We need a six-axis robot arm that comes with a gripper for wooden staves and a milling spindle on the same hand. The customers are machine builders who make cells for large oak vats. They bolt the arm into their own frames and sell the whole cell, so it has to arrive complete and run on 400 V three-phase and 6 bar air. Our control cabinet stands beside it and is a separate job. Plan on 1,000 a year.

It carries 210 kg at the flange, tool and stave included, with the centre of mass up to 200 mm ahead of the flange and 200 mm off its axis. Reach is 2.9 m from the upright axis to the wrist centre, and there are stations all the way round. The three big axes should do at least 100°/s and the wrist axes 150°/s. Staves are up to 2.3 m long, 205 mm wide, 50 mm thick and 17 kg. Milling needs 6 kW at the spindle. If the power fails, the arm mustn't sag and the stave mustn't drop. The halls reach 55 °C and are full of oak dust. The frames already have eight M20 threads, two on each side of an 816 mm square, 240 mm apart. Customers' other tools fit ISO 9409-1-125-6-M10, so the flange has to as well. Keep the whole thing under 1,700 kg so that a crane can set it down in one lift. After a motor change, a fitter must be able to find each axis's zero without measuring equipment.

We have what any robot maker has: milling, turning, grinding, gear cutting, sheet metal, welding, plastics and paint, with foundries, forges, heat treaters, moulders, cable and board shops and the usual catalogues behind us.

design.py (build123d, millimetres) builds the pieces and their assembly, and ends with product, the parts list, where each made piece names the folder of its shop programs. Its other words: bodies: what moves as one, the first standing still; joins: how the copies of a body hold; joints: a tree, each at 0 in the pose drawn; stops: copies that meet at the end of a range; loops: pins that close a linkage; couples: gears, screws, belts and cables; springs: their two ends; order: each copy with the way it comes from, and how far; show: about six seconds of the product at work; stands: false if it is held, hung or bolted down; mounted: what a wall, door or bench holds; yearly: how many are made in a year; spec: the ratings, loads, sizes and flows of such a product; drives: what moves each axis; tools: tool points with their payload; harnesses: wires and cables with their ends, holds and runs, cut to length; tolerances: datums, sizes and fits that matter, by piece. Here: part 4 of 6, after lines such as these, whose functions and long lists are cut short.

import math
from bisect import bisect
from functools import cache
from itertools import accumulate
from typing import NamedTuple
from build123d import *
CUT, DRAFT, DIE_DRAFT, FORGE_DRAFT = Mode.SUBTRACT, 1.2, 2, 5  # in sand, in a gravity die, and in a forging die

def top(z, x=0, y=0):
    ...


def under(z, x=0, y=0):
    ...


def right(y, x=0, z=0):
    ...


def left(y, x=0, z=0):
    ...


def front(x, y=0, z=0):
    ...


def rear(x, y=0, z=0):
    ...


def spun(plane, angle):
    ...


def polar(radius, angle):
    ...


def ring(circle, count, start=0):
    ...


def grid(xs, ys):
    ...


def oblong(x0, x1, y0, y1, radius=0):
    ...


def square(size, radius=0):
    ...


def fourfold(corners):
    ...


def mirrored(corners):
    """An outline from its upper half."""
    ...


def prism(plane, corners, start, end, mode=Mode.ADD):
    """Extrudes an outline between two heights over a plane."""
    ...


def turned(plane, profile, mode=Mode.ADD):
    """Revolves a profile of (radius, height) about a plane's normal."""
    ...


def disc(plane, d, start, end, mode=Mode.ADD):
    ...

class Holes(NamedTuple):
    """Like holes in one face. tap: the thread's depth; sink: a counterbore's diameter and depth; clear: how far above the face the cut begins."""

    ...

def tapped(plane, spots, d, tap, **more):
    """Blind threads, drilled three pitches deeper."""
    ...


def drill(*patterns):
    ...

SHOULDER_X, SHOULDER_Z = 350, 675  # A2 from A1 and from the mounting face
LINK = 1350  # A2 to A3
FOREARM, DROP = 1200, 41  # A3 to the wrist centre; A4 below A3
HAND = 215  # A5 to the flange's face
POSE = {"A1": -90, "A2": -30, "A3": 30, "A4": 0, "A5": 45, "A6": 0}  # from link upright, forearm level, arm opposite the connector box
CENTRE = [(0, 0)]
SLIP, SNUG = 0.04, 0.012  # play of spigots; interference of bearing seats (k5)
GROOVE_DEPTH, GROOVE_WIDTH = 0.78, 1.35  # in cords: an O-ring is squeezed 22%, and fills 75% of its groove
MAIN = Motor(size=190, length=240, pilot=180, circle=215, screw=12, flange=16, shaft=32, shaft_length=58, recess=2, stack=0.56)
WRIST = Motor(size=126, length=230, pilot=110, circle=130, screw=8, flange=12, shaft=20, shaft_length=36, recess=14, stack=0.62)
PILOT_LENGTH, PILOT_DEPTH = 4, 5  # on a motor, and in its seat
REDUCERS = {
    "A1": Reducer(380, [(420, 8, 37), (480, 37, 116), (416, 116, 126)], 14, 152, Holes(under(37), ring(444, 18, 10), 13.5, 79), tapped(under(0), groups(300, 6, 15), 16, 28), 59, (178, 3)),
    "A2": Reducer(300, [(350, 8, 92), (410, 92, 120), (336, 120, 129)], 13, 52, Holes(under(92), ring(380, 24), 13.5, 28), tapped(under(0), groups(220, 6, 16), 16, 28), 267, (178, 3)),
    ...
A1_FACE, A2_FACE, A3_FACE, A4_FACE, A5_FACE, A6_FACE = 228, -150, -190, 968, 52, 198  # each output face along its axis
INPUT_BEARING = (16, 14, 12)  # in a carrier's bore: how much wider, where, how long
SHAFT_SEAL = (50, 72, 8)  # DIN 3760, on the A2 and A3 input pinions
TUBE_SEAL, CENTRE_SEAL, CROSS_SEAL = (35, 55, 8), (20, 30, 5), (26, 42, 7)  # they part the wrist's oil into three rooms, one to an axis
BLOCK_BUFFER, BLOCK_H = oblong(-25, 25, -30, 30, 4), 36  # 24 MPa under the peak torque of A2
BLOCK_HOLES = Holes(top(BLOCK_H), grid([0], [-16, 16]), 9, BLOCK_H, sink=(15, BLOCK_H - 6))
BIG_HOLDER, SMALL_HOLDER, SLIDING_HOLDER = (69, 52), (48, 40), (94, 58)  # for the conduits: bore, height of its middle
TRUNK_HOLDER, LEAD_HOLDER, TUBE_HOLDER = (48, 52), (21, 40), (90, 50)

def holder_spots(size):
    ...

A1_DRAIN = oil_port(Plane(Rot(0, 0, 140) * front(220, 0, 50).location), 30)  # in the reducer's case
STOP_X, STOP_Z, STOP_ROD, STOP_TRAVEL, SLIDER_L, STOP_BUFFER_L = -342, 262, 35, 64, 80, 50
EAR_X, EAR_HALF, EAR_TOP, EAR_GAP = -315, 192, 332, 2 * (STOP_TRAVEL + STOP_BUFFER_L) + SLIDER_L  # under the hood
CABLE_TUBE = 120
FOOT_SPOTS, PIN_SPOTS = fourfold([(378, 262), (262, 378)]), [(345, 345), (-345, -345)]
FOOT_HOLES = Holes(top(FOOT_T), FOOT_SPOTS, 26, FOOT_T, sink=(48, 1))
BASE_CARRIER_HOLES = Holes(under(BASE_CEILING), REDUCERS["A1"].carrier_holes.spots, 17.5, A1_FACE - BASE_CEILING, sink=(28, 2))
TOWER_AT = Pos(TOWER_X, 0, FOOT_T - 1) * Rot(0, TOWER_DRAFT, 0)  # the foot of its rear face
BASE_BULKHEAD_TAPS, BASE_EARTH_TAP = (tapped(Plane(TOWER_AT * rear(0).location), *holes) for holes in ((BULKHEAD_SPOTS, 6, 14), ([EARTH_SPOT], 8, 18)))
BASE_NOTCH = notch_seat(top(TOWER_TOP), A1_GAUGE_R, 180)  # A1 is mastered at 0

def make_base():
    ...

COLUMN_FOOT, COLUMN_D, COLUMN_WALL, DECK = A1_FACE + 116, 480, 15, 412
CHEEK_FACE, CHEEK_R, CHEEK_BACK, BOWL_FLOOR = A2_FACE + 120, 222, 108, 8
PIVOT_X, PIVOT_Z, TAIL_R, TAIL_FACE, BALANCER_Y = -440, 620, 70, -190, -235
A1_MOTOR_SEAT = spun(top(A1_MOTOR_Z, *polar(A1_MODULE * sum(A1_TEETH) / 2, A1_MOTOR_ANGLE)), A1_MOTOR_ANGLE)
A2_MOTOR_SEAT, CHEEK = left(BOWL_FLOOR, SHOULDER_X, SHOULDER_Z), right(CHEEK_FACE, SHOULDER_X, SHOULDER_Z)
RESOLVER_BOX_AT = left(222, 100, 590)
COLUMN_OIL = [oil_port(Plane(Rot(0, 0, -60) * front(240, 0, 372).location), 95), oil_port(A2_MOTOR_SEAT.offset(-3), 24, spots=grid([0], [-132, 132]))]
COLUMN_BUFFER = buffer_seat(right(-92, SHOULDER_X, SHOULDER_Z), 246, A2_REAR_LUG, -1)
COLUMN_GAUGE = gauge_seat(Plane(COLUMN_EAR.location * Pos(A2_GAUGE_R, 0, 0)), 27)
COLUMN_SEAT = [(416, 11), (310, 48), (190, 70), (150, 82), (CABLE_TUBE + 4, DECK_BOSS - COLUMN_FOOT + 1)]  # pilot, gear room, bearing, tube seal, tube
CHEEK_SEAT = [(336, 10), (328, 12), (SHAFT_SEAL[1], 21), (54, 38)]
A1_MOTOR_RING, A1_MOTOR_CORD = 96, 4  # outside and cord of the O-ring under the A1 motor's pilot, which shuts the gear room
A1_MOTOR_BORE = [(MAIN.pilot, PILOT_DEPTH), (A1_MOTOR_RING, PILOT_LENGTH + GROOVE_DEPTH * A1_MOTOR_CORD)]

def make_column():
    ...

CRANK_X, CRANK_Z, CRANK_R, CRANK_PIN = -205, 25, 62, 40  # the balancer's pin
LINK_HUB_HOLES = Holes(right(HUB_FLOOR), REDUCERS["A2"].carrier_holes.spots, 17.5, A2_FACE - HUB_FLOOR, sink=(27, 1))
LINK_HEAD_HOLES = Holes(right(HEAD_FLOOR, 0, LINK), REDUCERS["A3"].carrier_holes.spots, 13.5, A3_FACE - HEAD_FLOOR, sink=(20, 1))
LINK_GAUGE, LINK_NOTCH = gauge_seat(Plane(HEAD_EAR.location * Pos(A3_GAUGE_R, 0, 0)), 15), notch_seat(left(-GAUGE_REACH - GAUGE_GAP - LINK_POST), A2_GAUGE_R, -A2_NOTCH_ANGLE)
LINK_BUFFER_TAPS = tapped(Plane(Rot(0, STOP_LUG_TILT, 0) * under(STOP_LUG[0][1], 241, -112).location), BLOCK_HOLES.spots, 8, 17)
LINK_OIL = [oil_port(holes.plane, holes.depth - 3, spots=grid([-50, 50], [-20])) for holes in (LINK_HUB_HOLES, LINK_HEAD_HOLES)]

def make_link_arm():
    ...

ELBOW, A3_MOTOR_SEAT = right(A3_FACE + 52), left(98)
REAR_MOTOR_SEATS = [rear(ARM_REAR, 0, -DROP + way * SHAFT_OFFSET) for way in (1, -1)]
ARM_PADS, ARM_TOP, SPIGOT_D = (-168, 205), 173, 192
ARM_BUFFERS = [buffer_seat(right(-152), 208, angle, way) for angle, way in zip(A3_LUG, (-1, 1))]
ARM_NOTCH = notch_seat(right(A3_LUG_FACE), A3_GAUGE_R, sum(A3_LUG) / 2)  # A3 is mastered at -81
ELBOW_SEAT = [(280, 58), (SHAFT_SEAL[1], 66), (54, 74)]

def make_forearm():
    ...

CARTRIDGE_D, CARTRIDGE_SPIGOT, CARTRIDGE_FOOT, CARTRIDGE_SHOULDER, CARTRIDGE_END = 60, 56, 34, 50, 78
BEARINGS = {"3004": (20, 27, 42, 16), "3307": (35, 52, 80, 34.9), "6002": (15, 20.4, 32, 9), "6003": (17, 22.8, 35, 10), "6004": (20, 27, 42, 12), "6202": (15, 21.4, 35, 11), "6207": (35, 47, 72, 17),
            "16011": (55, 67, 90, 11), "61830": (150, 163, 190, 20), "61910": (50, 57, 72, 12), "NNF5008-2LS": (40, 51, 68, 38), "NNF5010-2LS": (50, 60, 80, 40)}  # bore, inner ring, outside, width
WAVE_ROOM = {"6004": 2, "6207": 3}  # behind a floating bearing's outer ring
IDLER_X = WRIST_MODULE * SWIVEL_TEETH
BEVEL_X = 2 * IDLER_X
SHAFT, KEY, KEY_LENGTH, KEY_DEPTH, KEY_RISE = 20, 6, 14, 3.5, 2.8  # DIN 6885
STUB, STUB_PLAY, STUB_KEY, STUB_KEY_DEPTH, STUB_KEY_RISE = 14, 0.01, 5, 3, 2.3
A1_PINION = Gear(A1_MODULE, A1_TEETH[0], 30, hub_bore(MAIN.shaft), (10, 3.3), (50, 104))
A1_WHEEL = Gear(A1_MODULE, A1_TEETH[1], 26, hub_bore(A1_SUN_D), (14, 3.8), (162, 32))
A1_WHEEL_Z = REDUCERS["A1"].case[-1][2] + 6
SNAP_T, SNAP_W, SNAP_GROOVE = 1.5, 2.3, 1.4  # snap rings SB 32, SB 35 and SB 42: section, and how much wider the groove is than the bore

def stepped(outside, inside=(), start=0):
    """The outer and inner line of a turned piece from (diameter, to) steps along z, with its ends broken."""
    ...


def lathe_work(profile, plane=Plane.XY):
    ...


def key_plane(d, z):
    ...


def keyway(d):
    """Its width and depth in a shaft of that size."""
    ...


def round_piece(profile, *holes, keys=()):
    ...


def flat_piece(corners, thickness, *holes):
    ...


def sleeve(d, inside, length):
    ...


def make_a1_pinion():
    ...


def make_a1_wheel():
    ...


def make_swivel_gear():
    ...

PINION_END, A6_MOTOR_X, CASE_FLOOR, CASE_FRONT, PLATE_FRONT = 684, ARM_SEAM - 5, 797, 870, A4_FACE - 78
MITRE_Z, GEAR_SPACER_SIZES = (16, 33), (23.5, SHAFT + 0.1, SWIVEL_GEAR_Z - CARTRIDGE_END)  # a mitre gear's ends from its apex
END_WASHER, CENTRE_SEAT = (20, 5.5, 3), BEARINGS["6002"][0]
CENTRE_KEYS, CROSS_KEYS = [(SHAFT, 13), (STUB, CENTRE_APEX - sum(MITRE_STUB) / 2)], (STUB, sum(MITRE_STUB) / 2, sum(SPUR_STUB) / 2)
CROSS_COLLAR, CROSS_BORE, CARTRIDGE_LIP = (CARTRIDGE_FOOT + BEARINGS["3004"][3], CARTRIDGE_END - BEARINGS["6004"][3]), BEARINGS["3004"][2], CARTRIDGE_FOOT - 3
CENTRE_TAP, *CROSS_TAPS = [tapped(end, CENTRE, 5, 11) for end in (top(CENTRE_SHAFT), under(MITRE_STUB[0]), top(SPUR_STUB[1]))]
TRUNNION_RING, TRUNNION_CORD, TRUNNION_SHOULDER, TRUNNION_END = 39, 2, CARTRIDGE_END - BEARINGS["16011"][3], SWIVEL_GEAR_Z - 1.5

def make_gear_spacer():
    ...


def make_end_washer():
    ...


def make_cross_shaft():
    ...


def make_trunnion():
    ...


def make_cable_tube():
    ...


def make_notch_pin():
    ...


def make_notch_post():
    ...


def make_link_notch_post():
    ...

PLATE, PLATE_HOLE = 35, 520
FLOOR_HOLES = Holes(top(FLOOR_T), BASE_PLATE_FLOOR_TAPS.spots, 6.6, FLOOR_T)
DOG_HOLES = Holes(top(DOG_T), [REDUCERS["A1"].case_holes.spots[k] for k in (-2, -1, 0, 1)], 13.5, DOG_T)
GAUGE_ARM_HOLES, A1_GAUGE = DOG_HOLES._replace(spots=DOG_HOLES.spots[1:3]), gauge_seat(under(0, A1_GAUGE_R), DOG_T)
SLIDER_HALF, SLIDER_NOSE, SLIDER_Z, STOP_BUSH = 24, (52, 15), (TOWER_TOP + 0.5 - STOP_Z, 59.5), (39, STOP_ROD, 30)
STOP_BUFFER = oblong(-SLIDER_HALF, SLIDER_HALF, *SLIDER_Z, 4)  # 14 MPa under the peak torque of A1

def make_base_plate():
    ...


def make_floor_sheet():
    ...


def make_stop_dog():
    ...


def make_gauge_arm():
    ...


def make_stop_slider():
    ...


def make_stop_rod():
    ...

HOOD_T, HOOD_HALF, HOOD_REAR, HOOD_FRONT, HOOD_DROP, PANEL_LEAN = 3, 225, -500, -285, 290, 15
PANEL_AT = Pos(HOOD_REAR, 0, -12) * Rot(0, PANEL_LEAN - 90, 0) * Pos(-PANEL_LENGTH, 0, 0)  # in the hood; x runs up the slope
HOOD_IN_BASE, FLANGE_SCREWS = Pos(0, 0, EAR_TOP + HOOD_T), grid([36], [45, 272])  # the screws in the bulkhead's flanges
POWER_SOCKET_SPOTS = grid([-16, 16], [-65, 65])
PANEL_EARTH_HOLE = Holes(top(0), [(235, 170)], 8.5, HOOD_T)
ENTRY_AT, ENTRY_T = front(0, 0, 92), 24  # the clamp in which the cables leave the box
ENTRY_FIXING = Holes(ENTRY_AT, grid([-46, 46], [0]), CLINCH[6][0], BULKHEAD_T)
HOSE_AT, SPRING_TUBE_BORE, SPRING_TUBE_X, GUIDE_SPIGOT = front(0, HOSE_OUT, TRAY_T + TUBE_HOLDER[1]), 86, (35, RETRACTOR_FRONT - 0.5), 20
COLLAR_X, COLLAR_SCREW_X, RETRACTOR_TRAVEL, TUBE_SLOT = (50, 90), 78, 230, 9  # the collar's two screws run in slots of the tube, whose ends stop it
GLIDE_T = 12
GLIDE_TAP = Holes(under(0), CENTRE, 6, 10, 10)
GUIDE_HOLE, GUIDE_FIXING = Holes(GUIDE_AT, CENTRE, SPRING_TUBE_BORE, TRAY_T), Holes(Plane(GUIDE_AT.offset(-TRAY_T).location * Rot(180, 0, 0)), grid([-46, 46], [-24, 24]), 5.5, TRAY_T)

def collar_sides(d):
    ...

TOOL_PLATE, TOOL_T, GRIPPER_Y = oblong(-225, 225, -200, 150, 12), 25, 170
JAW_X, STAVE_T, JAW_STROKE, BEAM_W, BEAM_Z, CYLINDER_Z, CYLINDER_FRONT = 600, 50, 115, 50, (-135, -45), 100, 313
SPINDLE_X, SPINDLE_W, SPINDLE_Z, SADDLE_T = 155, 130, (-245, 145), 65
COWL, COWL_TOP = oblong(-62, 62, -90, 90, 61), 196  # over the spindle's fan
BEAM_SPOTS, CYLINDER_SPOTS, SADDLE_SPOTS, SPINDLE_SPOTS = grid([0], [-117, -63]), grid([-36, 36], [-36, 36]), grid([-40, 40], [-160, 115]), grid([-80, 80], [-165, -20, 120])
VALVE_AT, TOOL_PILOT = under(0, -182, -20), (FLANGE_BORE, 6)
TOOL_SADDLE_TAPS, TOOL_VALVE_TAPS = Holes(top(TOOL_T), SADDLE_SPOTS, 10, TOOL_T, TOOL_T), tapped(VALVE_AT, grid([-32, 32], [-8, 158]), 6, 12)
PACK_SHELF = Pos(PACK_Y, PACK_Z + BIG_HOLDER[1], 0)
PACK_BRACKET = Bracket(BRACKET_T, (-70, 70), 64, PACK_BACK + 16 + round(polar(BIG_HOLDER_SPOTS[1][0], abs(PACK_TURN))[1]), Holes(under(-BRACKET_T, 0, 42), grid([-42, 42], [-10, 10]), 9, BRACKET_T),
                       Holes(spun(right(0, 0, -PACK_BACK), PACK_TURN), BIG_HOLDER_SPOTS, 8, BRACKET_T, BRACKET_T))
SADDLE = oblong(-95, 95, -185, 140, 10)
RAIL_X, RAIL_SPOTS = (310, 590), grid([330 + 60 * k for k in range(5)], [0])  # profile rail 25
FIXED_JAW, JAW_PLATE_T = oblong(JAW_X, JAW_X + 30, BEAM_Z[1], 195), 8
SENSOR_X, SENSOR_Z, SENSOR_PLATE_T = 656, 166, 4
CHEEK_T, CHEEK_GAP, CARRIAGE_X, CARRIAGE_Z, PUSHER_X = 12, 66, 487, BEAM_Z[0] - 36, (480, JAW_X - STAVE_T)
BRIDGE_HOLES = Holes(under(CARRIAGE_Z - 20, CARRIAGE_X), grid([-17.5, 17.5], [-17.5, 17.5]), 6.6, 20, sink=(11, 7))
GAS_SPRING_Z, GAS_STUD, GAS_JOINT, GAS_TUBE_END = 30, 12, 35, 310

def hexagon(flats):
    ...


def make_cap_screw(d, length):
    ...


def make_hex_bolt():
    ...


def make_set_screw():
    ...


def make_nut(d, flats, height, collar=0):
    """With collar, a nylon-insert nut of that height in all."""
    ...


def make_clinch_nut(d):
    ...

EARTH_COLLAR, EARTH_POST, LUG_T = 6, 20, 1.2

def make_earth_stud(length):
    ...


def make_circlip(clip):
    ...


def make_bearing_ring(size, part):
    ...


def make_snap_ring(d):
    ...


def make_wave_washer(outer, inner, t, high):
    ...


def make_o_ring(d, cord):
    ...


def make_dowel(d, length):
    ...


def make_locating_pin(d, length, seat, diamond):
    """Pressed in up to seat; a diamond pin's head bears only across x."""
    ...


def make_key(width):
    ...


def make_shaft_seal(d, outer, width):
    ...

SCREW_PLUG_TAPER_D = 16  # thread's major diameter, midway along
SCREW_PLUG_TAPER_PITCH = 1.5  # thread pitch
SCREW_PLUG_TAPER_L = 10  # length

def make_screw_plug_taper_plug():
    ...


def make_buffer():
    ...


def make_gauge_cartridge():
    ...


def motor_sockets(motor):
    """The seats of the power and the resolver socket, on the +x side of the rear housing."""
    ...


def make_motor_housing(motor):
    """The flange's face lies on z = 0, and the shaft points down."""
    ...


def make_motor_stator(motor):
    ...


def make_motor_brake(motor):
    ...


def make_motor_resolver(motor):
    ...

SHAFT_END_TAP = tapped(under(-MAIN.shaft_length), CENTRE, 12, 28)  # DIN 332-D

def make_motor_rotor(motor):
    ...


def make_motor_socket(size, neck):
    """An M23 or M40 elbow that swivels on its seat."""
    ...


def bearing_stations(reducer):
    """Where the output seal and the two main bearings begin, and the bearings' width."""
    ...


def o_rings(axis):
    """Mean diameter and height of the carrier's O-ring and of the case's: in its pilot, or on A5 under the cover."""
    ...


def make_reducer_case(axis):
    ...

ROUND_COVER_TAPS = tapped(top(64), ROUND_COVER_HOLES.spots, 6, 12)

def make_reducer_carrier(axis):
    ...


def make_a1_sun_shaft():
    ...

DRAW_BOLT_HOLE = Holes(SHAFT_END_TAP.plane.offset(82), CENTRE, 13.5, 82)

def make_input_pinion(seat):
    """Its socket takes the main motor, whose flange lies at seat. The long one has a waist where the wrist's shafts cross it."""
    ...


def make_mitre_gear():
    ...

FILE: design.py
def make_accumulator():
    with BuildPart() as vessel:
        turned(Plane.XY, [(4, -14), (11, -14), (11, 0), (17, 0), (17, 22), (65, 50, 62), (65, 165, 62), (15, 192), (15, 202, 2), (0, 202),
                          (0, 186), (58, 160, 52), (58, 55, 52), (4, 26)])
        prism(Plane.XY, hexagon(36), 0, 14)
        disc(Plane.XY, 8, -1, 15, CUT)
    return vessel.part


def make_pressure_gauge():
    with BuildPart() as gauge:
        turned(Plane.XY, [(0, -11), (6, -11), (6, 0), (9, 0), (9, 12), (31.5, 12, 3), (31.5, 40), (28, 40), (28, 37), (0, 37)])
    return gauge.part


HOLDER_FOOT = 15


def make_holder(size):
    (d, height), spots, (half, wall) = size, holder_spots(size), {SLIDING_HOLDER: (18, 8), TUBE_HOLDER: (15, 5)}.get(size, (15, 12))
    throat = [(d / 2 + 5, -half), (d / 2 - 2, 0, 38), (d / 2 + 5, half)] if size is SLIDING_HOLDER else [(d / 2, -half), (d / 2, half)]
    with BuildPart() as holder:
        prism(Plane.XY, oblong(spots[0][0] - 10, spots[1][0] + 10, -14, 14, 8), 0, HOLDER_FOOT)
        prism(Plane.XY, oblong(-0.42 * d, 0.42 * d, -11, 11), 0, height)
        turned(right(0, 0, height), [(0, -half), (d / 2 + wall, -half, 2), (d / 2 + wall, half, 2), (0, half)])
        turned(right(0, 0, height), [(0, -half), *throat, (0, half)], CUT)
        drill(Holes(top(HOLDER_FOOT), spots, 9, HOLDER_FOOT))
    return holder.part


GUIDE_D, GUIDE_T = 116, 30
GUIDE_TAPS = Holes(under(0), GUIDE_FIXING.spots, 5, 12, 12)


def make_hose_guide():
    """A round collar with a bell mouth, over which the conduit bends. Its spigot carries the tube, and seats the spring."""
    spigot, rim = SPRING_TUBE_BORE / 2 - 0.25, GUIDE_D / 2
    with BuildPart() as guide:
        turned(Plane.XY, [(38, -GUIDE_SPIGOT), (spigot, -GUIDE_SPIGOT), (spigot, 0), (rim, 0), (rim, GUIDE_T, 4), (rim - 9, GUIDE_T, 3), (39, 8, 60)])
        drill(GUIDE_TAPS)
    return guide.part


COLLAR_D = SPRING_TUBE_BORE - 0.6

COLLAR_TAPS = [Holes(side, CENTRE, 5, 9, 9) for side in collar_sides(COLLAR_D)]


def make_spring_collar():
    return round_piece(stepped([(COLLAR_D, COLLAR_X[1])], [(BIG_HOLDER[0], COLLAR_X[1])], COLLAR_X[0]), *COLLAR_TAPS)


ENTRY_HOLES = Holes(top(ENTRY_T), ENTRY_FIXING.spots, 6.6, ENTRY_T, sink=(11, 7))


def make_entry_clamp():
    return flat_piece(oblong(-56, 56, -38, 38, 12), ENTRY_T, ENTRY_HOLES, Holes(top(ENTRY_T), CENTRE, TRUNK_HOLDER[0], ENTRY_T))


def make_cable_gland():
    with BuildPart() as gland:
        turned(Plane.XY, [(0, -8), (8, -8), (8, 5.5), (10.6, 5.5), (10.6, 20), (7.6, 25), (0, 25)])
        prism(Plane.XY, hexagon(19), 0, 3.5)
        disc(Plane.XY, 5.5, -8, 25, CUT)
    return gland.part


STANDOFFS = {3: (5.5, 5, 7), 6: (10, 12, 15)}  # across flats, stud, thread's depth


def make_standoff(d, height):
    flats, stud, depth = STANDOFFS[d]
    with BuildPart() as standoff:
        prism(Plane.XY, hexagon(flats), 0, height)
        disc(Plane.XY, d, -stud, 0)
        disc(top(height), d, -depth, 0, CUT)
    return standoff.part


def make_glide_pad():
    # The conduit's loop falls back against it
    return flat_piece(oblong(-30, 30, -15, 45, 8), GLIDE_T, GLIDE_TAP)


POWER_SOCKET_HOLES, SOCKET_TAIL, SOCKET_FRONT = Holes(top(5), POWER_SOCKET_SPOTS, 4.5, 5), 26, 22


def make_power_socket():
    with BuildPart() as socket:
        prism(Plane.XY, oblong(-22, 22, -71, 71, 4), 0, 5)
        prism(Plane.XY, oblong(-21, 21, -59, 59, 5), 5, 29)
        prism(Plane.XY, oblong(-17, 17, -55, 55, 3), -14, 0)
        prism(Plane.XY, oblong(-17, 17, -55, 55, 3), 14, 29, CUT)
        drill(POWER_SOCKET_HOLES)
    return socket.part


def make_panel_socket(d, height):
    with BuildPart() as socket:
        turned(Plane.XY, [(0, -SOCKET_TAIL), (9, -SOCKET_TAIL), (9, -12), (10, -12), (10, 3), (d / 2, 3), (d / 2, height), (0.4 * d, height), (0.4 * d, height - 2), (0, height - 2)])
        prism(Plane.XY, hexagon(27), 0, 6)
    return socket.part


def make_air_bulkhead():
    with BuildPart() as fitting:
        disc(Plane.XY, 20, -12, SOCKET_FRONT)
        prism(Plane.XY, hexagon(24), 0, 7)
        disc(Plane.XY, 8, -12, SOCKET_FRONT, CUT)
    return fitting.part


def make_blanking_plug():
    with BuildPart() as plug:
        turned(Plane.XY, [(0, 0), (11, 0), (11, -9), (12, -9), (13, -HOOD_T - 0.6), (12.5, -HOOD_T), (12.5, 0), (17, 0), (16, 2.5), (0, 3)])
    return plug.part


CYLINDER_TAPS = tapped(rear(TOOL_T), CYLINDER_SPOTS, 10, 18)  # ISO 15552, bore 80
AIR_PORTS, ROD_THREAD = (TOOL_T + 18, CYLINDER_FRONT - 18), (PUSHER_X[0] - 14, PUSHER_X[0] + 26)
AIR_TUBE, SENSOR_GROOVE = (TOOL_T + 36, CYLINDER_FRONT - 36), [(46, -4), (42, -6), (42, 6), (46, 4)]


def make_air_cylinder():
    with BuildPart() as cylinder:
        prism(front(0), fourfold([*SENSOR_GROOVE, (46, 46, 12)]), *AIR_TUBE)
        for x in AIR_PORTS:
            prism(front(x), square(95, 10), -18, 18)
        disc(front(CYLINDER_FRONT), 45, 0, 30)
        disc(front(0), 80, TOOL_T + 60, CYLINDER_FRONT - 40, CUT)
        disc(front(CYLINDER_FRONT), 25.1, -40, 30, CUT)
        drill(CYLINDER_TAPS)
    return cylinder.part


ELBOW_SEAT_Z, ELBOW_MOUTH = 47.5, (24, 0, 24)
ELBOW_TURNS = {"right": (180, 190), "left": (270, 135)}  # of the rear and the front port's elbow


def make_air_elbow():
    """A push-in elbow for 8 mm hose, which swivels on its seat."""
    reach, _, height = ELBOW_MOUTH
    with BuildPart() as elbow:
        prism(Plane.XY, hexagon(19), 0, 9)
        turned(Plane.XY, [(0, 0), (8.5, 0), (8.5, height + 9, 5), (0, height + 9)])
        disc(front(0, 0, height), 15, 0, reach)
    return elbow.part


SENSOR_HOLES, SENSOR_SOCKET = Holes(top(12), grid([0], [-12.7, 12.7]), 3.2, 12), left(20, 17, 6)


def make_stave_sensor():
    """It looks along -x."""
    with BuildPart() as sensor:
        prism(Plane.XY, oblong(-5, 27, -20, 20, 2), 0, 12)
        disc(rear(-5, 0, 6), 9, 0, 1)
        disc(SENSOR_SOCKET, 8, 0, 9)
        drill(SENSOR_HOLES)
    return sensor.part


TRANSMITTER_SOCKET = top(54, TOOL_T + 75)


def make_position_transmitter():
    """It lies in the cylinder's upper groove, and tells open, closed on a stave, and closed on nothing."""
    with BuildPart() as transmitter:
        prism(Plane.XY, oblong(TOOL_T + 60, CYLINDER_FRONT - 45, -5.5, 5.5, 2), 46, TRANSMITTER_SOCKET.origin.Z)
        prism(spun(front(0), 90), SENSOR_GROOVE, *AIR_TUBE)
        disc(TRANSMITTER_SOCKET, 8, 0, 8)
    return transmitter.part


def make_air_piston():
    back = TOOL_T + 60 + JAW_STROKE
    with BuildPart() as piston:
        lathe_work(stepped([(79.9, back + 28), (25, ROD_THREAD[0]), (20, ROD_THREAD[1])], start=back), front(0))
    return piston.part


def make_gas_spring_tube():
    """With the ball joint that is screwed into the tool plate."""
    joint_end = TOOL_T + GAS_JOINT
    with BuildPart() as tube:
        lathe_work(stepped([(8, TOOL_T), (16, joint_end), (22, GAS_TUBE_END)], start=TOOL_T - GAS_STUD), front(0))
        disc(front(0), 19, joint_end + 5, GAS_TUBE_END - 25, CUT)
        disc(front(0), 10.1, GAS_TUBE_END - 26, GAS_TUBE_END + 1, CUT)
    return tube.part


def make_gas_spring_rod():
    """With its piston, and the ball joint that is screwed into the moving jaw."""
    with BuildPart() as rod:
        lathe_work(stepped([(18.9, 230), (10, PUSHER_X[0] - GAS_JOINT), (16, PUSHER_X[0]), (8, PUSHER_X[0] + GAS_STUD)], start=222), front(0))
    return rod.part


RAIL_HOLES = Holes(under(-22), RAIL_SPOTS, 7, 22, sink=(11, 9))
CARRIAGE_TAPS = Holes(under(-36), BRIDGE_HOLES.spots, 6, 9, 9)


def rail_section(play):
    return [(y, x) for x, y in mirrored([(0, 11.5 + play), (-8, 11.5 + play), (-11, 8.5 + play), (-14, 8.5 + play), (-17, 11.5 + play), (-22 - play, 11.5 + play)])]


def make_rail():
    with BuildPart() as rail:
        prism(front(0), rail_section(0), *RAIL_X)
        drill(RAIL_HOLES)
    return rail.part


def make_carriage():
    with BuildPart() as carriage:
        prism(front(0), oblong(-24, 24, -36, -5.5, 2), -42, 42)
        prism(front(0), rail_section(0.05), -42, 42, CUT)
        drill(CARRIAGE_TAPS)
    return carriage.part


SPINDLE_HOLES = Holes(front(12 - SPINDLE_W / 2), SPINDLE_SPOTS, 9, 12)
SPINDLE_SOCKET = left(SPINDLE_W / 2, 0, -215)
NOSE_Z, CUTTER_Z, CUTTER_D = -340, (-600, -400), 104


def make_spindle_housing():
    with BuildPart() as housing:
        prism(Plane.XY, square(SPINDLE_W, 12), *SPINDLE_Z)
        prism(Plane.XY, COWL, SPINDLE_Z[1], COWL_TOP)
        fillet(housing.faces().sort_by(Axis.Z)[-1].edges(), 14)
        prism(front(-SPINDLE_W / 2), SADDLE, 0, 12)
        turned(Plane.XY, [(0, SPINDLE_Z[0]), (62, SPINDLE_Z[0]), (62, SPINDLE_Z[0] - 20), (47, SPINDLE_Z[0] - 24), (47, NOSE_Z, 5), (0, NOSE_Z)])
        disc(SPINDLE_SOCKET, 23, 0, 16)
        disc(Plane.XY, 55.1, NOSE_Z, 0, CUT)
        disc(Plane.XY, 81, -151, 101, CUT)
        drill(SPINDLE_HOLES)
    return housing.part


def make_spindle_shaft():
    """With its HSK-F63 arbor."""
    with BuildPart() as shaft:
        lathe_work(stepped([(30, CUTTER_Z[1]), (50, NOSE_Z - 24), (63, NOSE_Z - 2), (55, -150), (80, 100)], start=CUTTER_Z[0] + 14))
        prism(Plane.XY, oblong(0, 18, -4, 4), CUTTER_Z[1] - 70, CUTTER_Z[1] - 7)  # key DIN 6885
        drill(ARBOR_TAP)
    return shaft.part


ARBOR_TAP, CUTTER_HOLE = tapped(under(CUTTER_Z[0] + 14), CENTRE, 12, 26), Holes(under(CUTTER_Z[0]), CENTRE, 13.5, 13)


def make_cutter():
    rows, pitch = 8, (CUTTER_Z[1] - CUTTER_Z[0]) / 8
    knives = [point for k in range(6) for point in (polar(CUTTER_D / 2 - 13, 60 * k + 4), polar(CUTTER_D / 2, 60 * k), polar(CUTTER_D / 2 - 2, 60 * k + 22), polar(CUTTER_D / 2 - 4, 60 * k + 44))]
    with BuildPart() as cutter:
        disc(Plane.XY, 74, *CUTTER_Z)
        for k in range(rows):
            prism(spun(top(CUTTER_Z[0] + k * pitch), 9 * k), knives, 3, pitch - 3)
        disc(Plane.XY, 30, CUTTER_Z[0] + 12, CUTTER_Z[1], CUT)
        prism(Plane.XY, oblong(0, 18.3, -4, 4), CUTTER_Z[0] + 12, CUTTER_Z[1], CUT)
        drill(CUTTER_HOLE)
    return cutter.part


VALVE_HOLES = Holes(top(6), TOOL_VALVE_TAPS.spots, 6.6, 6)
VALVE_PORTS, VALVE_INLETS = grid([-18, 18], [40, 72]), [front(41, 130, z) for z in (35, 70)]
SENSOR_INPUTS = [right(0, x, z) for x, z in ((0, 18), (0, 90), (-16, 18))]


def make_valve_block():
    with BuildPart() as block:
        prism(Plane.XY, oblong(-41, 41, -16, 166, 4), 0, 6)
        prism(Plane.XY, oblong(-41, 41, 0, 150, 4), 6, 98)
        for x, z in VALVE_PORTS:
            disc(right(0, x, z), 15, 0, 12)
        for inlet in VALVE_INLETS:
            disc(inlet, 16, 0, 12)
        for socket in SENSOR_INPUTS:
            disc(socket, 8, 0, 8)
        drill(VALVE_HOLES)
    return block.part



BASE = Pos(0, 0, PLATE) * Rot(0, 0, 90)
COLUMN = BASE * Rot(0, 0, POSE["A1"])
SHOULDER = COLUMN * Pos(SHOULDER_X, 0, SHOULDER_Z) * Rot(0, POSE["A2"], 0)
ARM = SHOULDER * Pos(0, 0, LINK) * Rot(0, POSE["A3"], 0)
NOSE = ARM * Pos(0, 0, -DROP)
NECK = NOSE * Pos(FOREARM, 0, 0) * Rot(POSE["A4"], 0, 0)
SWIVEL = NECK * Rot(0, POSE["A5"], 0)
TOOL = SWIVEL * Pos(HAND, 0, 0) * Rot(POSE["A6"], 0, 0)
CRANK = (Pos(SHOULDER_X - PIVOT_X, 0, SHOULDER_Z - PIVOT_Z) * Rot(0, POSE["A2"], 0) * Pos(CRANK_X, 0, CRANK_Z)).position
BALANCER = COLUMN * Pos(PIVOT_X, BALANCER_Y, PIVOT_Z) * Rot(0, -math.degrees(math.atan2(CRANK.Z, CRANK.X)), 0)


def on(frame, plane, turn=0):
    return frame * plane.location * Rot(0, 0, turn)


def point(frame, x=0, y=0, z=0):
    return [round(v, 3) for v in (frame * Pos(x, y, z)).position]


def shift(frame, x=0, y=0, z=0):
    return [round(v, 6) for v in (frame * Pos(x, y, z)).position - frame.position]


def way(frame, x=0, y=0, z=0):
    return shift(frame, *Vector(x, y, z).normalized())


# ---------------------------------------------------------------- parts list, bodies, joins and order of assembly

PIECES, SHAPES, PLACES, BODIES, JOINS, STEPS = {}, {}, {}, {"base": []}, [], [[]]
PAINT, BLACK_PAINT, BLACK_PLASTIC = "#8e8e8e paint", "#262626 paint", "black plastic"
IRON, CAST_ALUMINIUM, ALUMINIUM, SHEET_ALUMINIUM = "ductile iron", "aluminium A356", "aluminium 6061-T6", "aluminium 5052-H32"
GEAR_STEEL, TOUGH_STEEL, SHAFT_STEEL, WELD_STEEL, SHEET_STEEL = "case-hardening steel 16MnCr5", "alloy steel 42CrMo4", "steel C45", "structural steel S355", "mild steel S235"


def made(maker, material, finish, **more):
    folder = maker.__name__.removeprefix("make_")
    name = folder.replace("_", " ").capitalize()
    PIECES[name], SHAPES[name] = {"folder": folder, "material": material, "finish": finish, **more}, (maker,)
    return name


def bought(name, sold_as, *shape, **more):
    PIECES[name], SHAPES[name] = {"bought": sold_as, **more}, shape
    return name


def male(d, pitch, length):
    return [{"male": True, "d": d, "pitch": pitch, "from": [0, 0, 0], "to": [0, 0, -length]}]


def place(name, body, *places):
    """Sets copies of a piece on a body, and gives their names."""
    known = PLACES.setdefault(name, [])
    names = [f"{name}-{len(known) + k + 1}" for k in range(len(places))]
    known += places
    BODIES.setdefault(body, []).extend(names)
    return names


def put(names, frame=None, travel=0, **more):
    """A step of the order: the copies come along the frame's z, from below if travel is negative."""
    STEPS[-1].append({"put": names, **({"from": way(frame, z=travel), "travel": abs(travel)} if travel else {}), **more})
    return names


def fit(name, body, at, travel=0, press=None, join="press"):
    copy, = put(place(name, body, at), at, travel)
    if press:
        JOINS.append([copy, press, join])
    return copy


def aside():
    STEPS.append([])


def bring(group, *way_in, **more):
    steps = STEPS.pop()
    STEPS[-1].append({"group": group, "steps": steps})
    put(["@" + group], *way_in, **more)


def screws(d, length, body, frame, holes, lock="thread lock", **path):
    """Class 12.9. Long ones keep their preload by stretching; short ones, and those on a rotor, are locked."""
    locked = f", {lock}" if length < 3 * d or body.endswith("motor") else ""
    name = bought(f"Screw M{d}x{length}{locked}", f"ISO4762 M{d}x{length}", make_cap_screw, d, length)
    places = [frame * at for at in holes.places()]
    return put(place(name, body, *places), places[0], 0 if path else length + 2, **path)


def screw_in(name, body, frame, holes, travel=20):
    return [fit(name, body, frame * at * Pos(0, 0, PLUG_PROUD if name == OIL_PLUG else 0), travel) for at in holes.places()]


def behind(frame, holes):
    """The far mouths of through holes, looking out."""
    return [frame * at * Pos(0, 0, -holes.depth) * Rot(180, 0, 0) for at in holes.places()]


def lock_nuts(body, *places, d=8):
    put(place(bought(f"Lock nut M{d}", f"ISO7040 M{d}", make_nut, d, *{6: (10, 5.2, 7), 8: (13, 6.8, 9.2)}[d]), body, *places), places[0], 20)


def clinch_nuts(d, body, frame, holes, sheet):
    places = behind(frame, holes)
    nuts = put(place(bought(f"Clinch nut M{d}", f"CLINCH M{d}", make_clinch_nut, d), body, *places), places[0], 6)
    JOINS.extend([nut, sheet, "press"] for nut in nuts)


WASHERS = {3: (7, 3.2, 0.5), 6: (12, 6.4, 1.6), 8: (16, 8.4, 1.6), 12: (24, 13, 2.5), 24: (44, 25, 4)}


def washers(d, body, frame, holes, travel=10):
    """Gives the holes as the screws then find them."""
    put(place(bought(f"Washer M{d}", f"ISO7089 M{d}", sleeve, *WASHERS[d]), body, *[frame * at for at in holes.places()]), on(frame, holes.plane), travel)
    return holes._replace(plane=holes.plane.offset(WASHERS[d][2]))


def circlip(clip, body, at, travel):
    sold_as = f"shaft circlip DIN 471 {clip.d} x {clip.t}, groove {clip.groove} x {clip.t + 0.1:g}"
    grams = round(0.02 * clip.d * clip.t * clip.back, 1)
    fit(bought(f"Circlip {clip.d}", sold_as, make_circlip, clip, material="spring steel", finish="blackened steel", grams=grams, flexible=True), body, at, travel)


def keys(body, frame, d, *stations):
    width, depth = keyway(d)
    name = bought("Stub key" if d == STUB else "Parallel key", f"parallel key DIN6885 A {width} x {width} x {KEY_LENGTH}, steel C45", make_key, width, material="steel", finish="steel", grams=width ** 2 / 10)
    places = [on(frame, key_plane(d, z).offset(-depth)) for z in stations]
    return put(place(name, body, *places), places[0], 8)


def bearing(size, inner_body, outer_body, at, travel, shaft=None, housing=None):
    """Gives the copies of the inner and the outer ring."""
    d, middle, outer, width = BEARINGS[size]
    listed = size in ("6002", "6003", "6004", "6202")
    kind = {"N": "sealed double-row roller", "3": "double-row angular-contact ball"}.get(size[0], "ball")
    sold_as = f"BEARING {size}" if listed else f"{kind} bearing {size}, {d} x {outer} x {width}"
    rings = []
    for part, body, sizes, seat in (("inner", inner_body, (middle, d), shaft), ("outer", outer_body, (outer, middle + 0.1), housing)):
        more = {} if listed else dict(material="steel", finish="steel", grams=round(0.0045 * (sizes[0] ** 2 - sizes[1] ** 2) * width))
        rings += place(bought(f"Bearing {size} {part} ring", sold_as, make_bearing_ring, size, part, **more), body, at)
        if seat:
            JOINS.append([rings[-1], seat, "press"])
    return put(rings, at, travel)


def snap_ring(d, body, at, travel):
    sold_as = f"bore snap ring SB {d}, {SNAP_T} thick, groove {d + SNAP_GROOVE} x {SNAP_T + 0.1:g}"
    fit(bought(f"Snap ring {d}", sold_as, make_snap_ring, d, material="spring steel", finish="blackened steel", grams=round(0.08 * d, 1), flexible=True), body, at, travel)


WAVE_WASHERS, WAVE_BITE = {"6004": (41.6, 35, 0.5, 75), "6207": (71.6, 61, 0.8, 140)}, 0.2  # outside, inside, thickness, newtons; how far it is drawn into the ring


def wave_washer(size, body, shoulder, travel):
    outer, inner, t, force = WAVE_WASHERS[size]
    name = bought(f"Wave washer {size}", f"wave spring washer for bearing {size}, {outer} x {inner} x {t}, {force} N", make_wave_washer, outer, inner, t, WAVE_ROOM[size] + WAVE_BITE,
                  material="spring steel", finish="blackened steel", grams=round(0.0062 * (outer ** 2 - inner ** 2) * t, 1), flexible=True)
    fit(name, body, shoulder, travel)


def seal(sizes, body, at, travel, housing):
    text = "{} x {} x {}".format(*sizes)
    grams = round(0.0015 * (sizes[1] ** 2 - sizes[0] ** 2) * sizes[2])
    name = bought("Shaft seal " + text.replace(" ", ""), f"rotary shaft seal {text}, type A, FKM", make_shaft_seal, *sizes, material="rubber", finish="black rubber", grams=grams)
    return fit(name, body, at, travel, housing)


def o_ring(d, cord, body, at, travel):
    """d: its mean diameter as fitted."""
    size = f"{math.floor(d - cord)} x {cord}"
    fit(bought("O-ring " + size.replace(" ", ""), f"O-ring {size}, NBR 90", make_o_ring, d, cord, material="rubber NBR", finish="black rubber", grams=round(0.003 * d * cord ** 2, 1)), body, at, travel)


SOCKETS, MOTORS = {}, {}


def motor(axis, size, body, at, travel=0, swivel=180):
    """A servo motor with an oil-tight flange; its rotor is the body "<axis> motor". Sockets that look forward stand clear of the housing."""
    kind, sold_as, kg = (("Main", "AC servo motor 400 V 5.7 kW, 27 N m and 23 A at 2000 rpm, 33 N m and 28 A at stall, up to 6000 rpm, with resolver and 24 V holding brake 55 N m", (8.5, 11, 6, 3.4, 0.5)) if size is MAIN else
                         ("Wrist", "AC servo motor 400 V 2.6 kW and 6.5 A at 4500 rpm, 9 N m and 10.5 A at stall, up to 7500 rpm, with resolver and 24 V holding brake 13 N m", (3, 3.8, 1.8, 1.2, 0.3)))
    parts = (("housing", make_motor_housing, "aluminium", BLACK_PAINT), ("stator", make_motor_stator, "steel", "copper"), ("rotor", make_motor_rotor, "steel", "steel"),
             ("brake", make_motor_brake, "steel", "blackened steel"), ("resolver", make_motor_resolver, "steel", "zinc steel"))
    copies = [place(bought(f"{kind} motor {part}", sold_as, maker, size, material=material, finish=finish, grams=1000 * mass), f"{axis} motor" if part == "rotor" else body, at)[0]
              for (part, maker, material, finish), mass in zip(parts, kg)]
    if size is MAIN:
        PIECES["Main motor rotor"]["threads"] = SHAFT_END_TAP.threads()
    neck = size.recess if size is WRIST and not swivel else 0
    SOCKETS[axis], MOTORS[axis] = [], copies[1:3]
    for seat, plug in zip(motor_sockets(size), (40 if size is MAIN else 23, 23)):
        name = bought(f"{kind} motor {'tall ' * bool(neck)}{'power ' * (plug == 40)}socket", sold_as, make_motor_socket, plug, neck, material="zinc", finish="nickel", grams=70 if plug == 23 else 240)
        seat = at * seat * Pos(0, 0, neck) * Rot(0, 0, swivel)
        SOCKETS[axis].append((*place(name, body, seat), seat, plug))
    put(copies + [socket for socket, *_ in SOCKETS[axis]], at, travel)
    return copies[2]


def motor_screws(size, body, at, length=0):
    screws(size.screw, length or (30 if size is MAIN else 25), body, at, Holes(top(size.flange), ring(size.circle, 4, 45), size.screw, size.flange))


REDUCER_DATA = {  # sold as; kg of case and of carrier with its cranks and discs
    "A1": ("hollow cycloidal reducer 5500 N m, 59:1", 46, 72), "A2": ("cycloidal reducer 7000 N m, 267:1", 27, 55), "A3": ("cycloidal reducer 5000 N m, 252:1", 14, 32),
    "A4": ("hollow cycloidal reducer 1300 N m, 71:1", 6, 10), "A5": ("cycloidal reducer 1300 N m, 51:1, with spiral bevel input stage 1.5:1", 4.5, 5),
    "A6": ("cycloidal reducer 800 N m, 155:1, with spiral bevel input stage 1:1", 3.6, 4.6)}


def reducer_part(axis, part, *shape, kg, finish="steel", material="steel", **more):
    return bought(f"{axis} reducer {part}", REDUCER_DATA[axis][0], *shape, material=material, finish=finish, grams=round(1000 * kg), **more)


def reducer(axis, case_body, carrier_body, at, travel, shaft=None):
    """A reducer with its main bearings, seal and O-rings; shaft: the piece, body and place of its input shaft."""
    unit, (_, case_kg, carrier_kg) = REDUCERS[axis], REDUCER_DATA[axis]
    seal_z, first, second, width = bearing_stations(unit)
    outer = unit.carrier + 2 * unit.bearing
    case = reducer_part(axis, "case", make_reducer_case, axis, kg=case_kg, finish=PAINT, threads={"A1": A1_DRAIN.threads(), "A5": ROUND_COVER_TAPS.threads()}.get(axis, []))
    carrier = reducer_part(axis, "carrier", make_reducer_carrier, axis, kg=carrier_kg, threads=unit.carrier_holes.threads() if unit.carrier_holes.tap else [])
    main = reducer_part(axis, "main bearing", sleeve, outer, unit.carrier + SLIP, width, kg=2e-5 * unit.carrier * unit.bearing * width)
    lip = reducer_part(axis, "seal", make_shaft_seal, unit.carrier - 1, outer, 7, kg=unit.carrier / 2000, material="rubber", finish="black rubber")
    drive = []
    if shaft:
        support = reducer_part(axis, "input bearing", sleeve, unit.bore + INPUT_BEARING[0], unit.bore - 2, INPUT_BEARING[2], kg=unit.bore / 500)
        drive = place(*shaft) + place(support, shaft[1], at * Pos(0, 0, INPUT_BEARING[1]))
    for part, body, (d, z) in zip(("carrier", "case"), (carrier_body, case_body), o_rings(axis)):
        cord = unit.o_ring[1]
        drive += place(reducer_part(axis, f"{part} O-ring", make_o_ring, d, cord, kg=3e-6 * d * cord ** 2, material="rubber", finish="black rubber"), body, at * Pos(0, 0, z))
    put([*place(case, case_body, at), *place(carrier, carrier_body, at), *place(main, case_body, at * Pos(0, 0, first), at * Pos(0, 0, second)),
         *place(lip, case_body, at * Pos(0, 0, seal_z)), *drive], at, travel)


HOLDS = {}


def holder(label, size, body, at, screw=25, washer=False):
    kind = {BIG_HOLDER: "Large conduit clamp", SMALL_HOLDER: "Small conduit clamp", SLIDING_HOLDER: "Conduit guide", TRUNK_HOLDER: "Trunk clamp", LEAD_HOLDER: "Lead clamp",
            TUBE_HOLDER: "Tube clamp"}[size]
    name = bought(kind, f"split polyamide {kind.lower()}, {size[0]} mm", make_holder, size, material="PA6", finish=BLACK_PLASTIC, grams=2.4 * size[0])
    copy = fit(name, body, at, 30)
    if size not in (SLIDING_HOLDER, TUBE_HOLDER):
        HOLDS[label] = {"by": copy, "at": point(at, z=size[1]), "along": way(at, y=1)}
    holes = Holes(top(HOLDER_FOOT), holder_spots(size), 9, HOLDER_FOOT)
    screws(8, screw, body, at, washers(8, body, at, holes) if washer else holes)


def dowel(d, length):
    return bought(f"Dowel {d}x{length}", f"ISO2338 {d}x{length}", make_dowel, d, length)


def pin_pair(d, length, seat, body, face, spots, piece):
    """A round pin and a diamond pin, so that the distance of their holes may stray."""
    (x0, y0), (x1, y1) = spots
    for kind, spot in zip(("Round", "Diamond"), spots):
        name = bought(f"{kind} pin {d}x{length}", f"{kind.lower()} locating pin {d} x {length}, hardened and ground", make_locating_pin, d, length, seat, kind == "Diamond",
                      material="steel", finish="steel", grams=round(0.006 * d * d * length))
        fit(name, body, face * Pos(*spot, -seat) * Rot(0, 0, math.degrees(math.atan2(y1 - y0, x1 - x0))), seat + 10, piece)


PLUG_PROUD = 2  # where its taper binds in the parallel thread
OIL_PLUG = bought("Taper oil plug", "taper screw plug DIN906 M16x1.5, steel, hexagon socket 8", make_screw_plug_taper_plug, material="mild steel S235", finish="zinc steel", grams=12.3,
                  threads=[thread | {"taper": "1:16"} for thread in male(SCREW_PLUG_TAPER_D, SCREW_PLUG_TAPER_PITCH, SCREW_PLUG_TAPER_L)])
BUFFER = bought("Stop buffer", "polyurethane stop buffer 40 x 25, stud M8", make_buffer, material="rubber", finish="black rubber", grams=60, threads=male(8, 1.25, 12))
CARTRIDGE = bought("Gauge cartridge", "mastering gauge cartridge M8 with sprung pin and cap", make_gauge_cartridge, material="steel", finish="zinc steel", grams=60, threads=male(8, 1.25, 9))
LOW_NOTCH, HIGH_NOTCH = (made(maker, SHAFT_STEEL, "blackened steel") for maker in (make_notch_pin, make_notch_post))
GEAR_SPACER = made(make_gear_spacer, SHAFT_STEEL, "steel")
SHIMS = {d: bought(f"Shim ring {d}", f"shim ring {d} x {outer} x 1, steel, DIN 988", sleeve, outer, d + 0.06, 1, material="steel", finish="steel", grams=grams)
         for d, outer, grams in ((CENTRE_SEAT, 21, 1.3), (SHAFT, 28, 2.4))}  # chosen to set a bevel gear's backlash
STUB_WASHER = made(make_end_washer, TOUGH_STEEL, "steel")
MITRE_GEAR = bought("Mitre gear", "spiral bevel gearbox set 1:1, lapped pair, module 2", make_mitre_gear, material="steel", finish="steel", grams=110)
SWIVEL_WHEEL = made(make_swivel_gear, GEAR_STEEL, "steel")
EARTH_STUDS = [bought(name, f"earthing stud M8 x {length}, brass", make_earth_stud, length, material="brass", finish="brass", grams=19 + 0.4 * length,
                      threads=[*male(8, 1.25, length), {"male": True, "d": 8, "pitch": 1.25, "from": [0, 0, EARTH_COLLAR], "to": [0, 0, EARTH_POST]}])
               for name, length in (("Earth stud", 15), ("Main earth stud", 30))]
SET_SCREW = bought("Set screw, thread lock", "ISO4026 M5x6", make_set_screw)

# Each reducer's and motor's frame: z runs from the output face, or the motor's flange, backward.
A1_AT, A2_AT, A3_AT = on(COLUMN, top(A1_FACE)), on(COLUMN, left(A2_FACE, SHOULDER_X, SHOULDER_Z), POSE["A2"]), on(SHOULDER, left(A3_FACE, 0, LINK))
A4_AT, A5_AT, A6_AT = on(NOSE, rear(A4_FACE)), on(NECK, left(A5_FACE)), on(SWIVEL, rear(A6_FACE))
MOTOR_AT = {"A1": on(COLUMN, A1_MOTOR_SEAT, 90), "A2": on(COLUMN, A2_MOTOR_SEAT, 180), "A3": on(ARM, A3_MOTOR_SEAT),
            "A4": on(ARM, REAR_MOTOR_SEATS[0]), "A5": on(ARM, REAR_MOTOR_SEATS[1]), "A6": on(NOSE, rear(A6_MOTOR_X))}
CROSS_AT = [on(SWIVEL, right(0, x)) for x in (0, BEVEL_X)]
IDLER_AT = on(SWIVEL, right(0, IDLER_X))
HOOD_AT, BOX_AT, TRAY_AT = BASE * HOOD_IN_BASE, on(COLUMN, RESOLVER_BOX_AT), ARM * Pos(0, 0, ARM_TOP)
PANEL, BULKHEAD, HOSE = HOOD_AT * PANEL_AT, BASE * TOWER_AT, on(TRAY_AT, HOSE_AT)
EARTH_AT = [BASE * BASE_EARTH_TAP.places()[0], *behind(PANEL, PANEL_EARTH_HOLE)]
STOP_AT, SPINDLE_AT, VALVES = on(BASE, right(0, STOP_X, STOP_Z)), TOOL * Pos(SPINDLE_X, 0, 0), on(on(TOOL, front(0)), VALVE_AT)
PACK_AT = on(TOOL, front(0)) * PACK_SHELF
TOOL_HOLDER_AT = on(PACK_AT, PACK_BRACKET.web_holes.plane)
SENSOR_AT = on(TOOL, left(BEAM_W / 2 + JAW_PLATE_T + SENSOR_PLATE_T - GRIPPER_Y, SENSOR_X, SENSOR_Z))
GRIPPERS = {"right": TOOL * Pos(0, -GRIPPER_Y, 0), "left": TOOL * Pos(0, GRIPPER_Y, 0)}

def build_a1():
    plate = fit(made(make_base_plate, SHEET_STEEL, "#b4b4b4 paint"), "base", BASE * Pos(0, 0, -PLATE))
    pin_pair(20, 50, 26, "base", BASE, PIN_SPOTS, plate)
    fit(made(make_floor_sheet, "galvanised steel DX51D", "zinc steel"), "base", BASE, 40)
    screws(6, 12, "base", BASE, FLOOR_HOLES)
    aside()
    column = fit(made(make_column, IRON, PAINT), "column", COLUMN)
    seal((CABLE_TUBE, 150, 12), "column", on(COLUMN, under(COLUMN_FOOT + COLUMN_SEAT[3][1])), 90, column)
    aside()
    sun = reducer_part("A1", "sun shaft", make_a1_sun_shaft, kg=6.5)
    reducer("A1", "column", "base", A1_AT, 0, (sun, "A1 sun", A1_AT))
    PLACES["A1 reducer carrier"] = [on(BASE, top(A1_FACE))]
    fit(made(make_a1_wheel, GEAR_STEEL, "steel"), "A1 sun", A1_AT * Pos(0, 0, A1_WHEEL_Z), 60, sun + "-1")
    bearing("61830", "A1 sun", "column", A1_AT * Pos(0, 0, A1_WHEEL_Z + A1_WHEEL.length), 30, sun + "-1")
    bring("A1 reducer", A1_AT, -80)
    holes = REDUCERS["A1"].case_holes
    screws(12, 100, "column", A1_AT, holes._replace(spots=holes.spots[2:8] + holes.spots[10:-2]))
    dog, arm = on(A1_AT, holes.plane), on(A1_AT, holes.plane, 180)
    fit(made(make_stop_dog, TOUGH_STEEL, "blackened steel"), "column", dog, 60)
    screws(12, 120, "column", dog, DOG_HOLES)
    fit(made(make_gauge_arm, SHEET_STEEL, "blackened steel"), "column", arm, 60)
    screws(12, 120, "column", arm, GAUGE_ARM_HOLES)
    screw_in(CARTRIDGE, "column", arm, A1_GAUGE, 32)
    screw_in(OIL_PLUG, "column", A1_AT, A1_DRAIN)
    aside()
    base = fit(made(make_base, IRON, PAINT), "base", BASE)
    fit(made(make_cable_tube, WELD_STEEL, "blackened steel"), "base", BASE * Pos(0, 0, A1_FACE - 30), 50, base)  # with retaining compound, which also seals it
    fit(LOW_NOTCH, "base", on(BASE, BASE_NOTCH.plane), 20, base)
    cushion = bought("A1 buffer", "polyurethane buffer block 48 x 90 x 50, 90 Shore A", flat_piece, STOP_BUFFER, STOP_BUFFER_L, Holes(top(STOP_BUFFER_L), CENTRE, STOP_ROD - 0.5, STOP_BUFFER_L),
                     material="rubber", finish="black rubber", grams=205)
    cushions = put(place(cushion, "base", STOP_AT * Pos(0, 0, -EAR_GAP / 2), STOP_AT * Pos(0, 0, EAR_GAP / 2 - STOP_BUFFER_L)), BASE, 120)
    aside()
    slider = fit(made(make_stop_slider, TOUGH_STEEL, "blackened steel"), "trailing stop", BASE * Pos(STOP_X, 0, STOP_Z))
    bush = bought("Slider bush", "wrapped composite bush 35 x 39 x 30, PTFE-lined", sleeve, *STOP_BUSH, material="steel", finish="bronze", grams=52)
    for side in (STOP_AT, STOP_AT * Rot(180, 0, 0)):
        fit(bush, "trailing stop", side * Pos(0, 0, SLIDER_L / 2 - STOP_BUSH[2] - 0.5), 40, slider)
    bring("slider", BASE, 120)
    rod = fit(made(make_stop_rod, TOUGH_STEEL, "blackened steel"), "base", STOP_AT, 2 * EAR_HALF + 10, base)
    JOINS.extend([cushion, rod, "press"] for cushion in cushions)
    bring("base", BASE, -220)
    screws(16, 60, "base", BASE, BASE_CARRIER_HOLES)
    bring("A1", BASE, 60)
    seats = washers(24, "base", BASE, FOOT_HOLES).places()
    put(place(bought("Foot bolt", "ISO4017 M24x65", make_hex_bolt), "base", *[BASE * at for at in seats]), BASE, 70)
    o_ring(A1_MOTOR_RING - A1_MOTOR_CORD, A1_MOTOR_CORD, "column", MOTOR_AT["A1"] * Pos(0, 0, -(PILOT_LENGTH + A1_MOTOR_BORE[1][1]) / 2), 30)
    aside()
    rotor = motor("A1", MAIN, "column", MOTOR_AT["A1"], swivel=0)
    fit(made(make_a1_pinion, GEAR_STEEL, "steel"), "A1 motor", MOTOR_AT["A1"] * Pos(0, 0, -8 - A1_PINION.length), -60, rotor)
    bring("A1 motor", MOTOR_AT["A1"], 420)
    motor_screws(MAIN, "column", MOTOR_AT["A1"])


def main_motor(axis, body, at, seat, screw):
    aside()
    motor(axis, MAIN, body, MOTOR_AT[axis], swivel=90 if axis == "A2" else 0)
    pinion = reducer_part(axis, "input pinion", make_input_pinion, seat, kg=seat / 85)
    fit(pinion, f"{axis} motor", MOTOR_AT[axis] * Pos(0, 0, -seat), -60)
    screws(12, 100, f"{axis} motor", MOTOR_AT[axis], DRAW_BOLT_HOLE, path=[shift(MOTOR_AT[axis], z=-seat)])
    bring(f"{axis} motor", at, seat + 100)
    motor_screws(MAIN, body, MOTOR_AT[axis], screw)


def build_a2():
    seal(SHAFT_SEAL, "column", on(COLUMN, CHEEK.offset(-CHEEK_SEAT[2][1])), 30, "Column-1")
    reducer("A2", "column", "link", A2_AT, -140)
    screws(12, 50, "column", A2_AT, REDUCERS["A2"].case_holes)
    for ports in COLUMN_OIL:
        screw_in(OIL_PLUG, "column", COLUMN, ports)
    main_motor("A2", "column", A2_AT, BOWL_FLOOR - A2_FACE, 30)
    screw_in(BUFFER, "column", COLUMN, COLUMN_BUFFER)
    screw_in(CARTRIDGE, "column", COLUMN, COLUMN_GAUGE, 32)
    aside()
    link = fit(made(make_link_arm, IRON, PAINT), "link", SHOULDER)
    fit(made(make_link_notch_post, SHAFT_STEEL, "blackened steel"), "link", on(SHOULDER, LINK_NOTCH.plane), 20, link)
    block = bought("Block buffer", "polyurethane block buffer 50 x 60 x 36 on a steel plate, for two M8", flat_piece, BLOCK_BUFFER, BLOCK_H, BLOCK_HOLES, material="rubber", finish="#d8d8d8 plastic", grams=235)
    fit(block, "link", on(SHOULDER, LINK_BUFFER_TAPS.plane), 20)
    screws(8, 20, "link", on(SHOULDER, LINK_BUFFER_TAPS.plane), BLOCK_HOLES)
    bring("link", on(SHOULDER, right(0)), 150)
    screws(16, 60, "link", SHOULDER, LINK_HUB_HOLES)


def build_a3():
    aside()
    arm = fit(made(make_forearm, CAST_ALUMINIUM, PAINT), "forearm", ARM)
    seal(SHAFT_SEAL, "forearm", on(ARM, ELBOW.offset(-ELBOW_SEAT[1][1])), 80, arm)
    reducer("A3", "forearm", "link", A3_AT, -110)
    screws(10, 40, "forearm", A3_AT, REDUCERS["A3"].case_holes)
    for seat in ARM_BUFFERS:
        screw_in(BUFFER, "forearm", ARM, seat)
    fit(LOW_NOTCH, "forearm", on(ARM, ARM_NOTCH.plane), 20, arm)
    bring("forearm", A3_AT, 100)
    screws(12, 50, "link", SHOULDER, LINK_HEAD_HOLES)
    for ports in LINK_OIL:
        screw_in(OIL_PLUG, "link", SHOULDER, ports)
    screw_in(CARTRIDGE, "link", SHOULDER, LINK_GAUGE, 32)
    main_motor("A3", "forearm", A3_AT, A3_MOTOR_SEAT.origin.Y - A3_FACE, 35)  # longer screws, as they go into aluminium


def end_screw(body, face):
    """Clamps a gear on its stub; face: the gear's outer face, looking out."""
    fit(STUB_WASHER, body, face, 10)
    screws(CENTRE_TAP.d, 12, body, face, Holes(top(END_WASHER[2]), CENTRE, *END_WASHER[1:]))


def cross_shaft(body, carrier_body, at, sleeve_maker, bevel):
    """Builds a shaft with its bearings and bevel gear into the trunnion or the cartridge, on the bench; gives the copy of that sleeve."""
    out, inward = lambda z: at * Pos(0, 0, z), lambda z: on(at, under(z))
    aside()
    housing = fit(made(sleeve_maker, TOUGH_STEEL, "steel"), carrier_body, at)
    inner, _ = bearing("3004", body, carrier_body, out(CARTRIDGE_FOOT), 60, housing=housing)
    snap_ring(CROSS_BORE, carrier_body, out(CROSS_COLLAR[0]), 45)
    if sleeve_maker is make_trunnion:
        seal(CROSS_SEAL, carrier_body, inward(CROSS_COLLAR[1] - 4), -35, housing)
        o_ring(CARTRIDGE_SPIGOT + (1 - 2 * GROOVE_DEPTH) * TRUNNION_CORD, TRUNNION_CORD, carrier_body, out(TRUNNION_RING), -15)
    shaft = fit(made(make_cross_shaft, TOUGH_STEEL, "steel"), body, at, 75, inner)
    bearing("6004", body, carrier_body, out(CROSS_COLLAR[1]), 45, shaft)
    fit(SHIMS[SHAFT], body, out(MITRE_Z[1]), -25)
    keys(body, at, STUB, CROSS_KEYS[1])
    fit(bevel, body, at, -25)
    end_screw(body, inward(MITRE_Z[0]))
    fit(GEAR_SPACER, body, out(CARTRIDGE_END), 30)
    keys(body, at, STUB, CROSS_KEYS[2])
    bring(body, at, 110)
    return housing
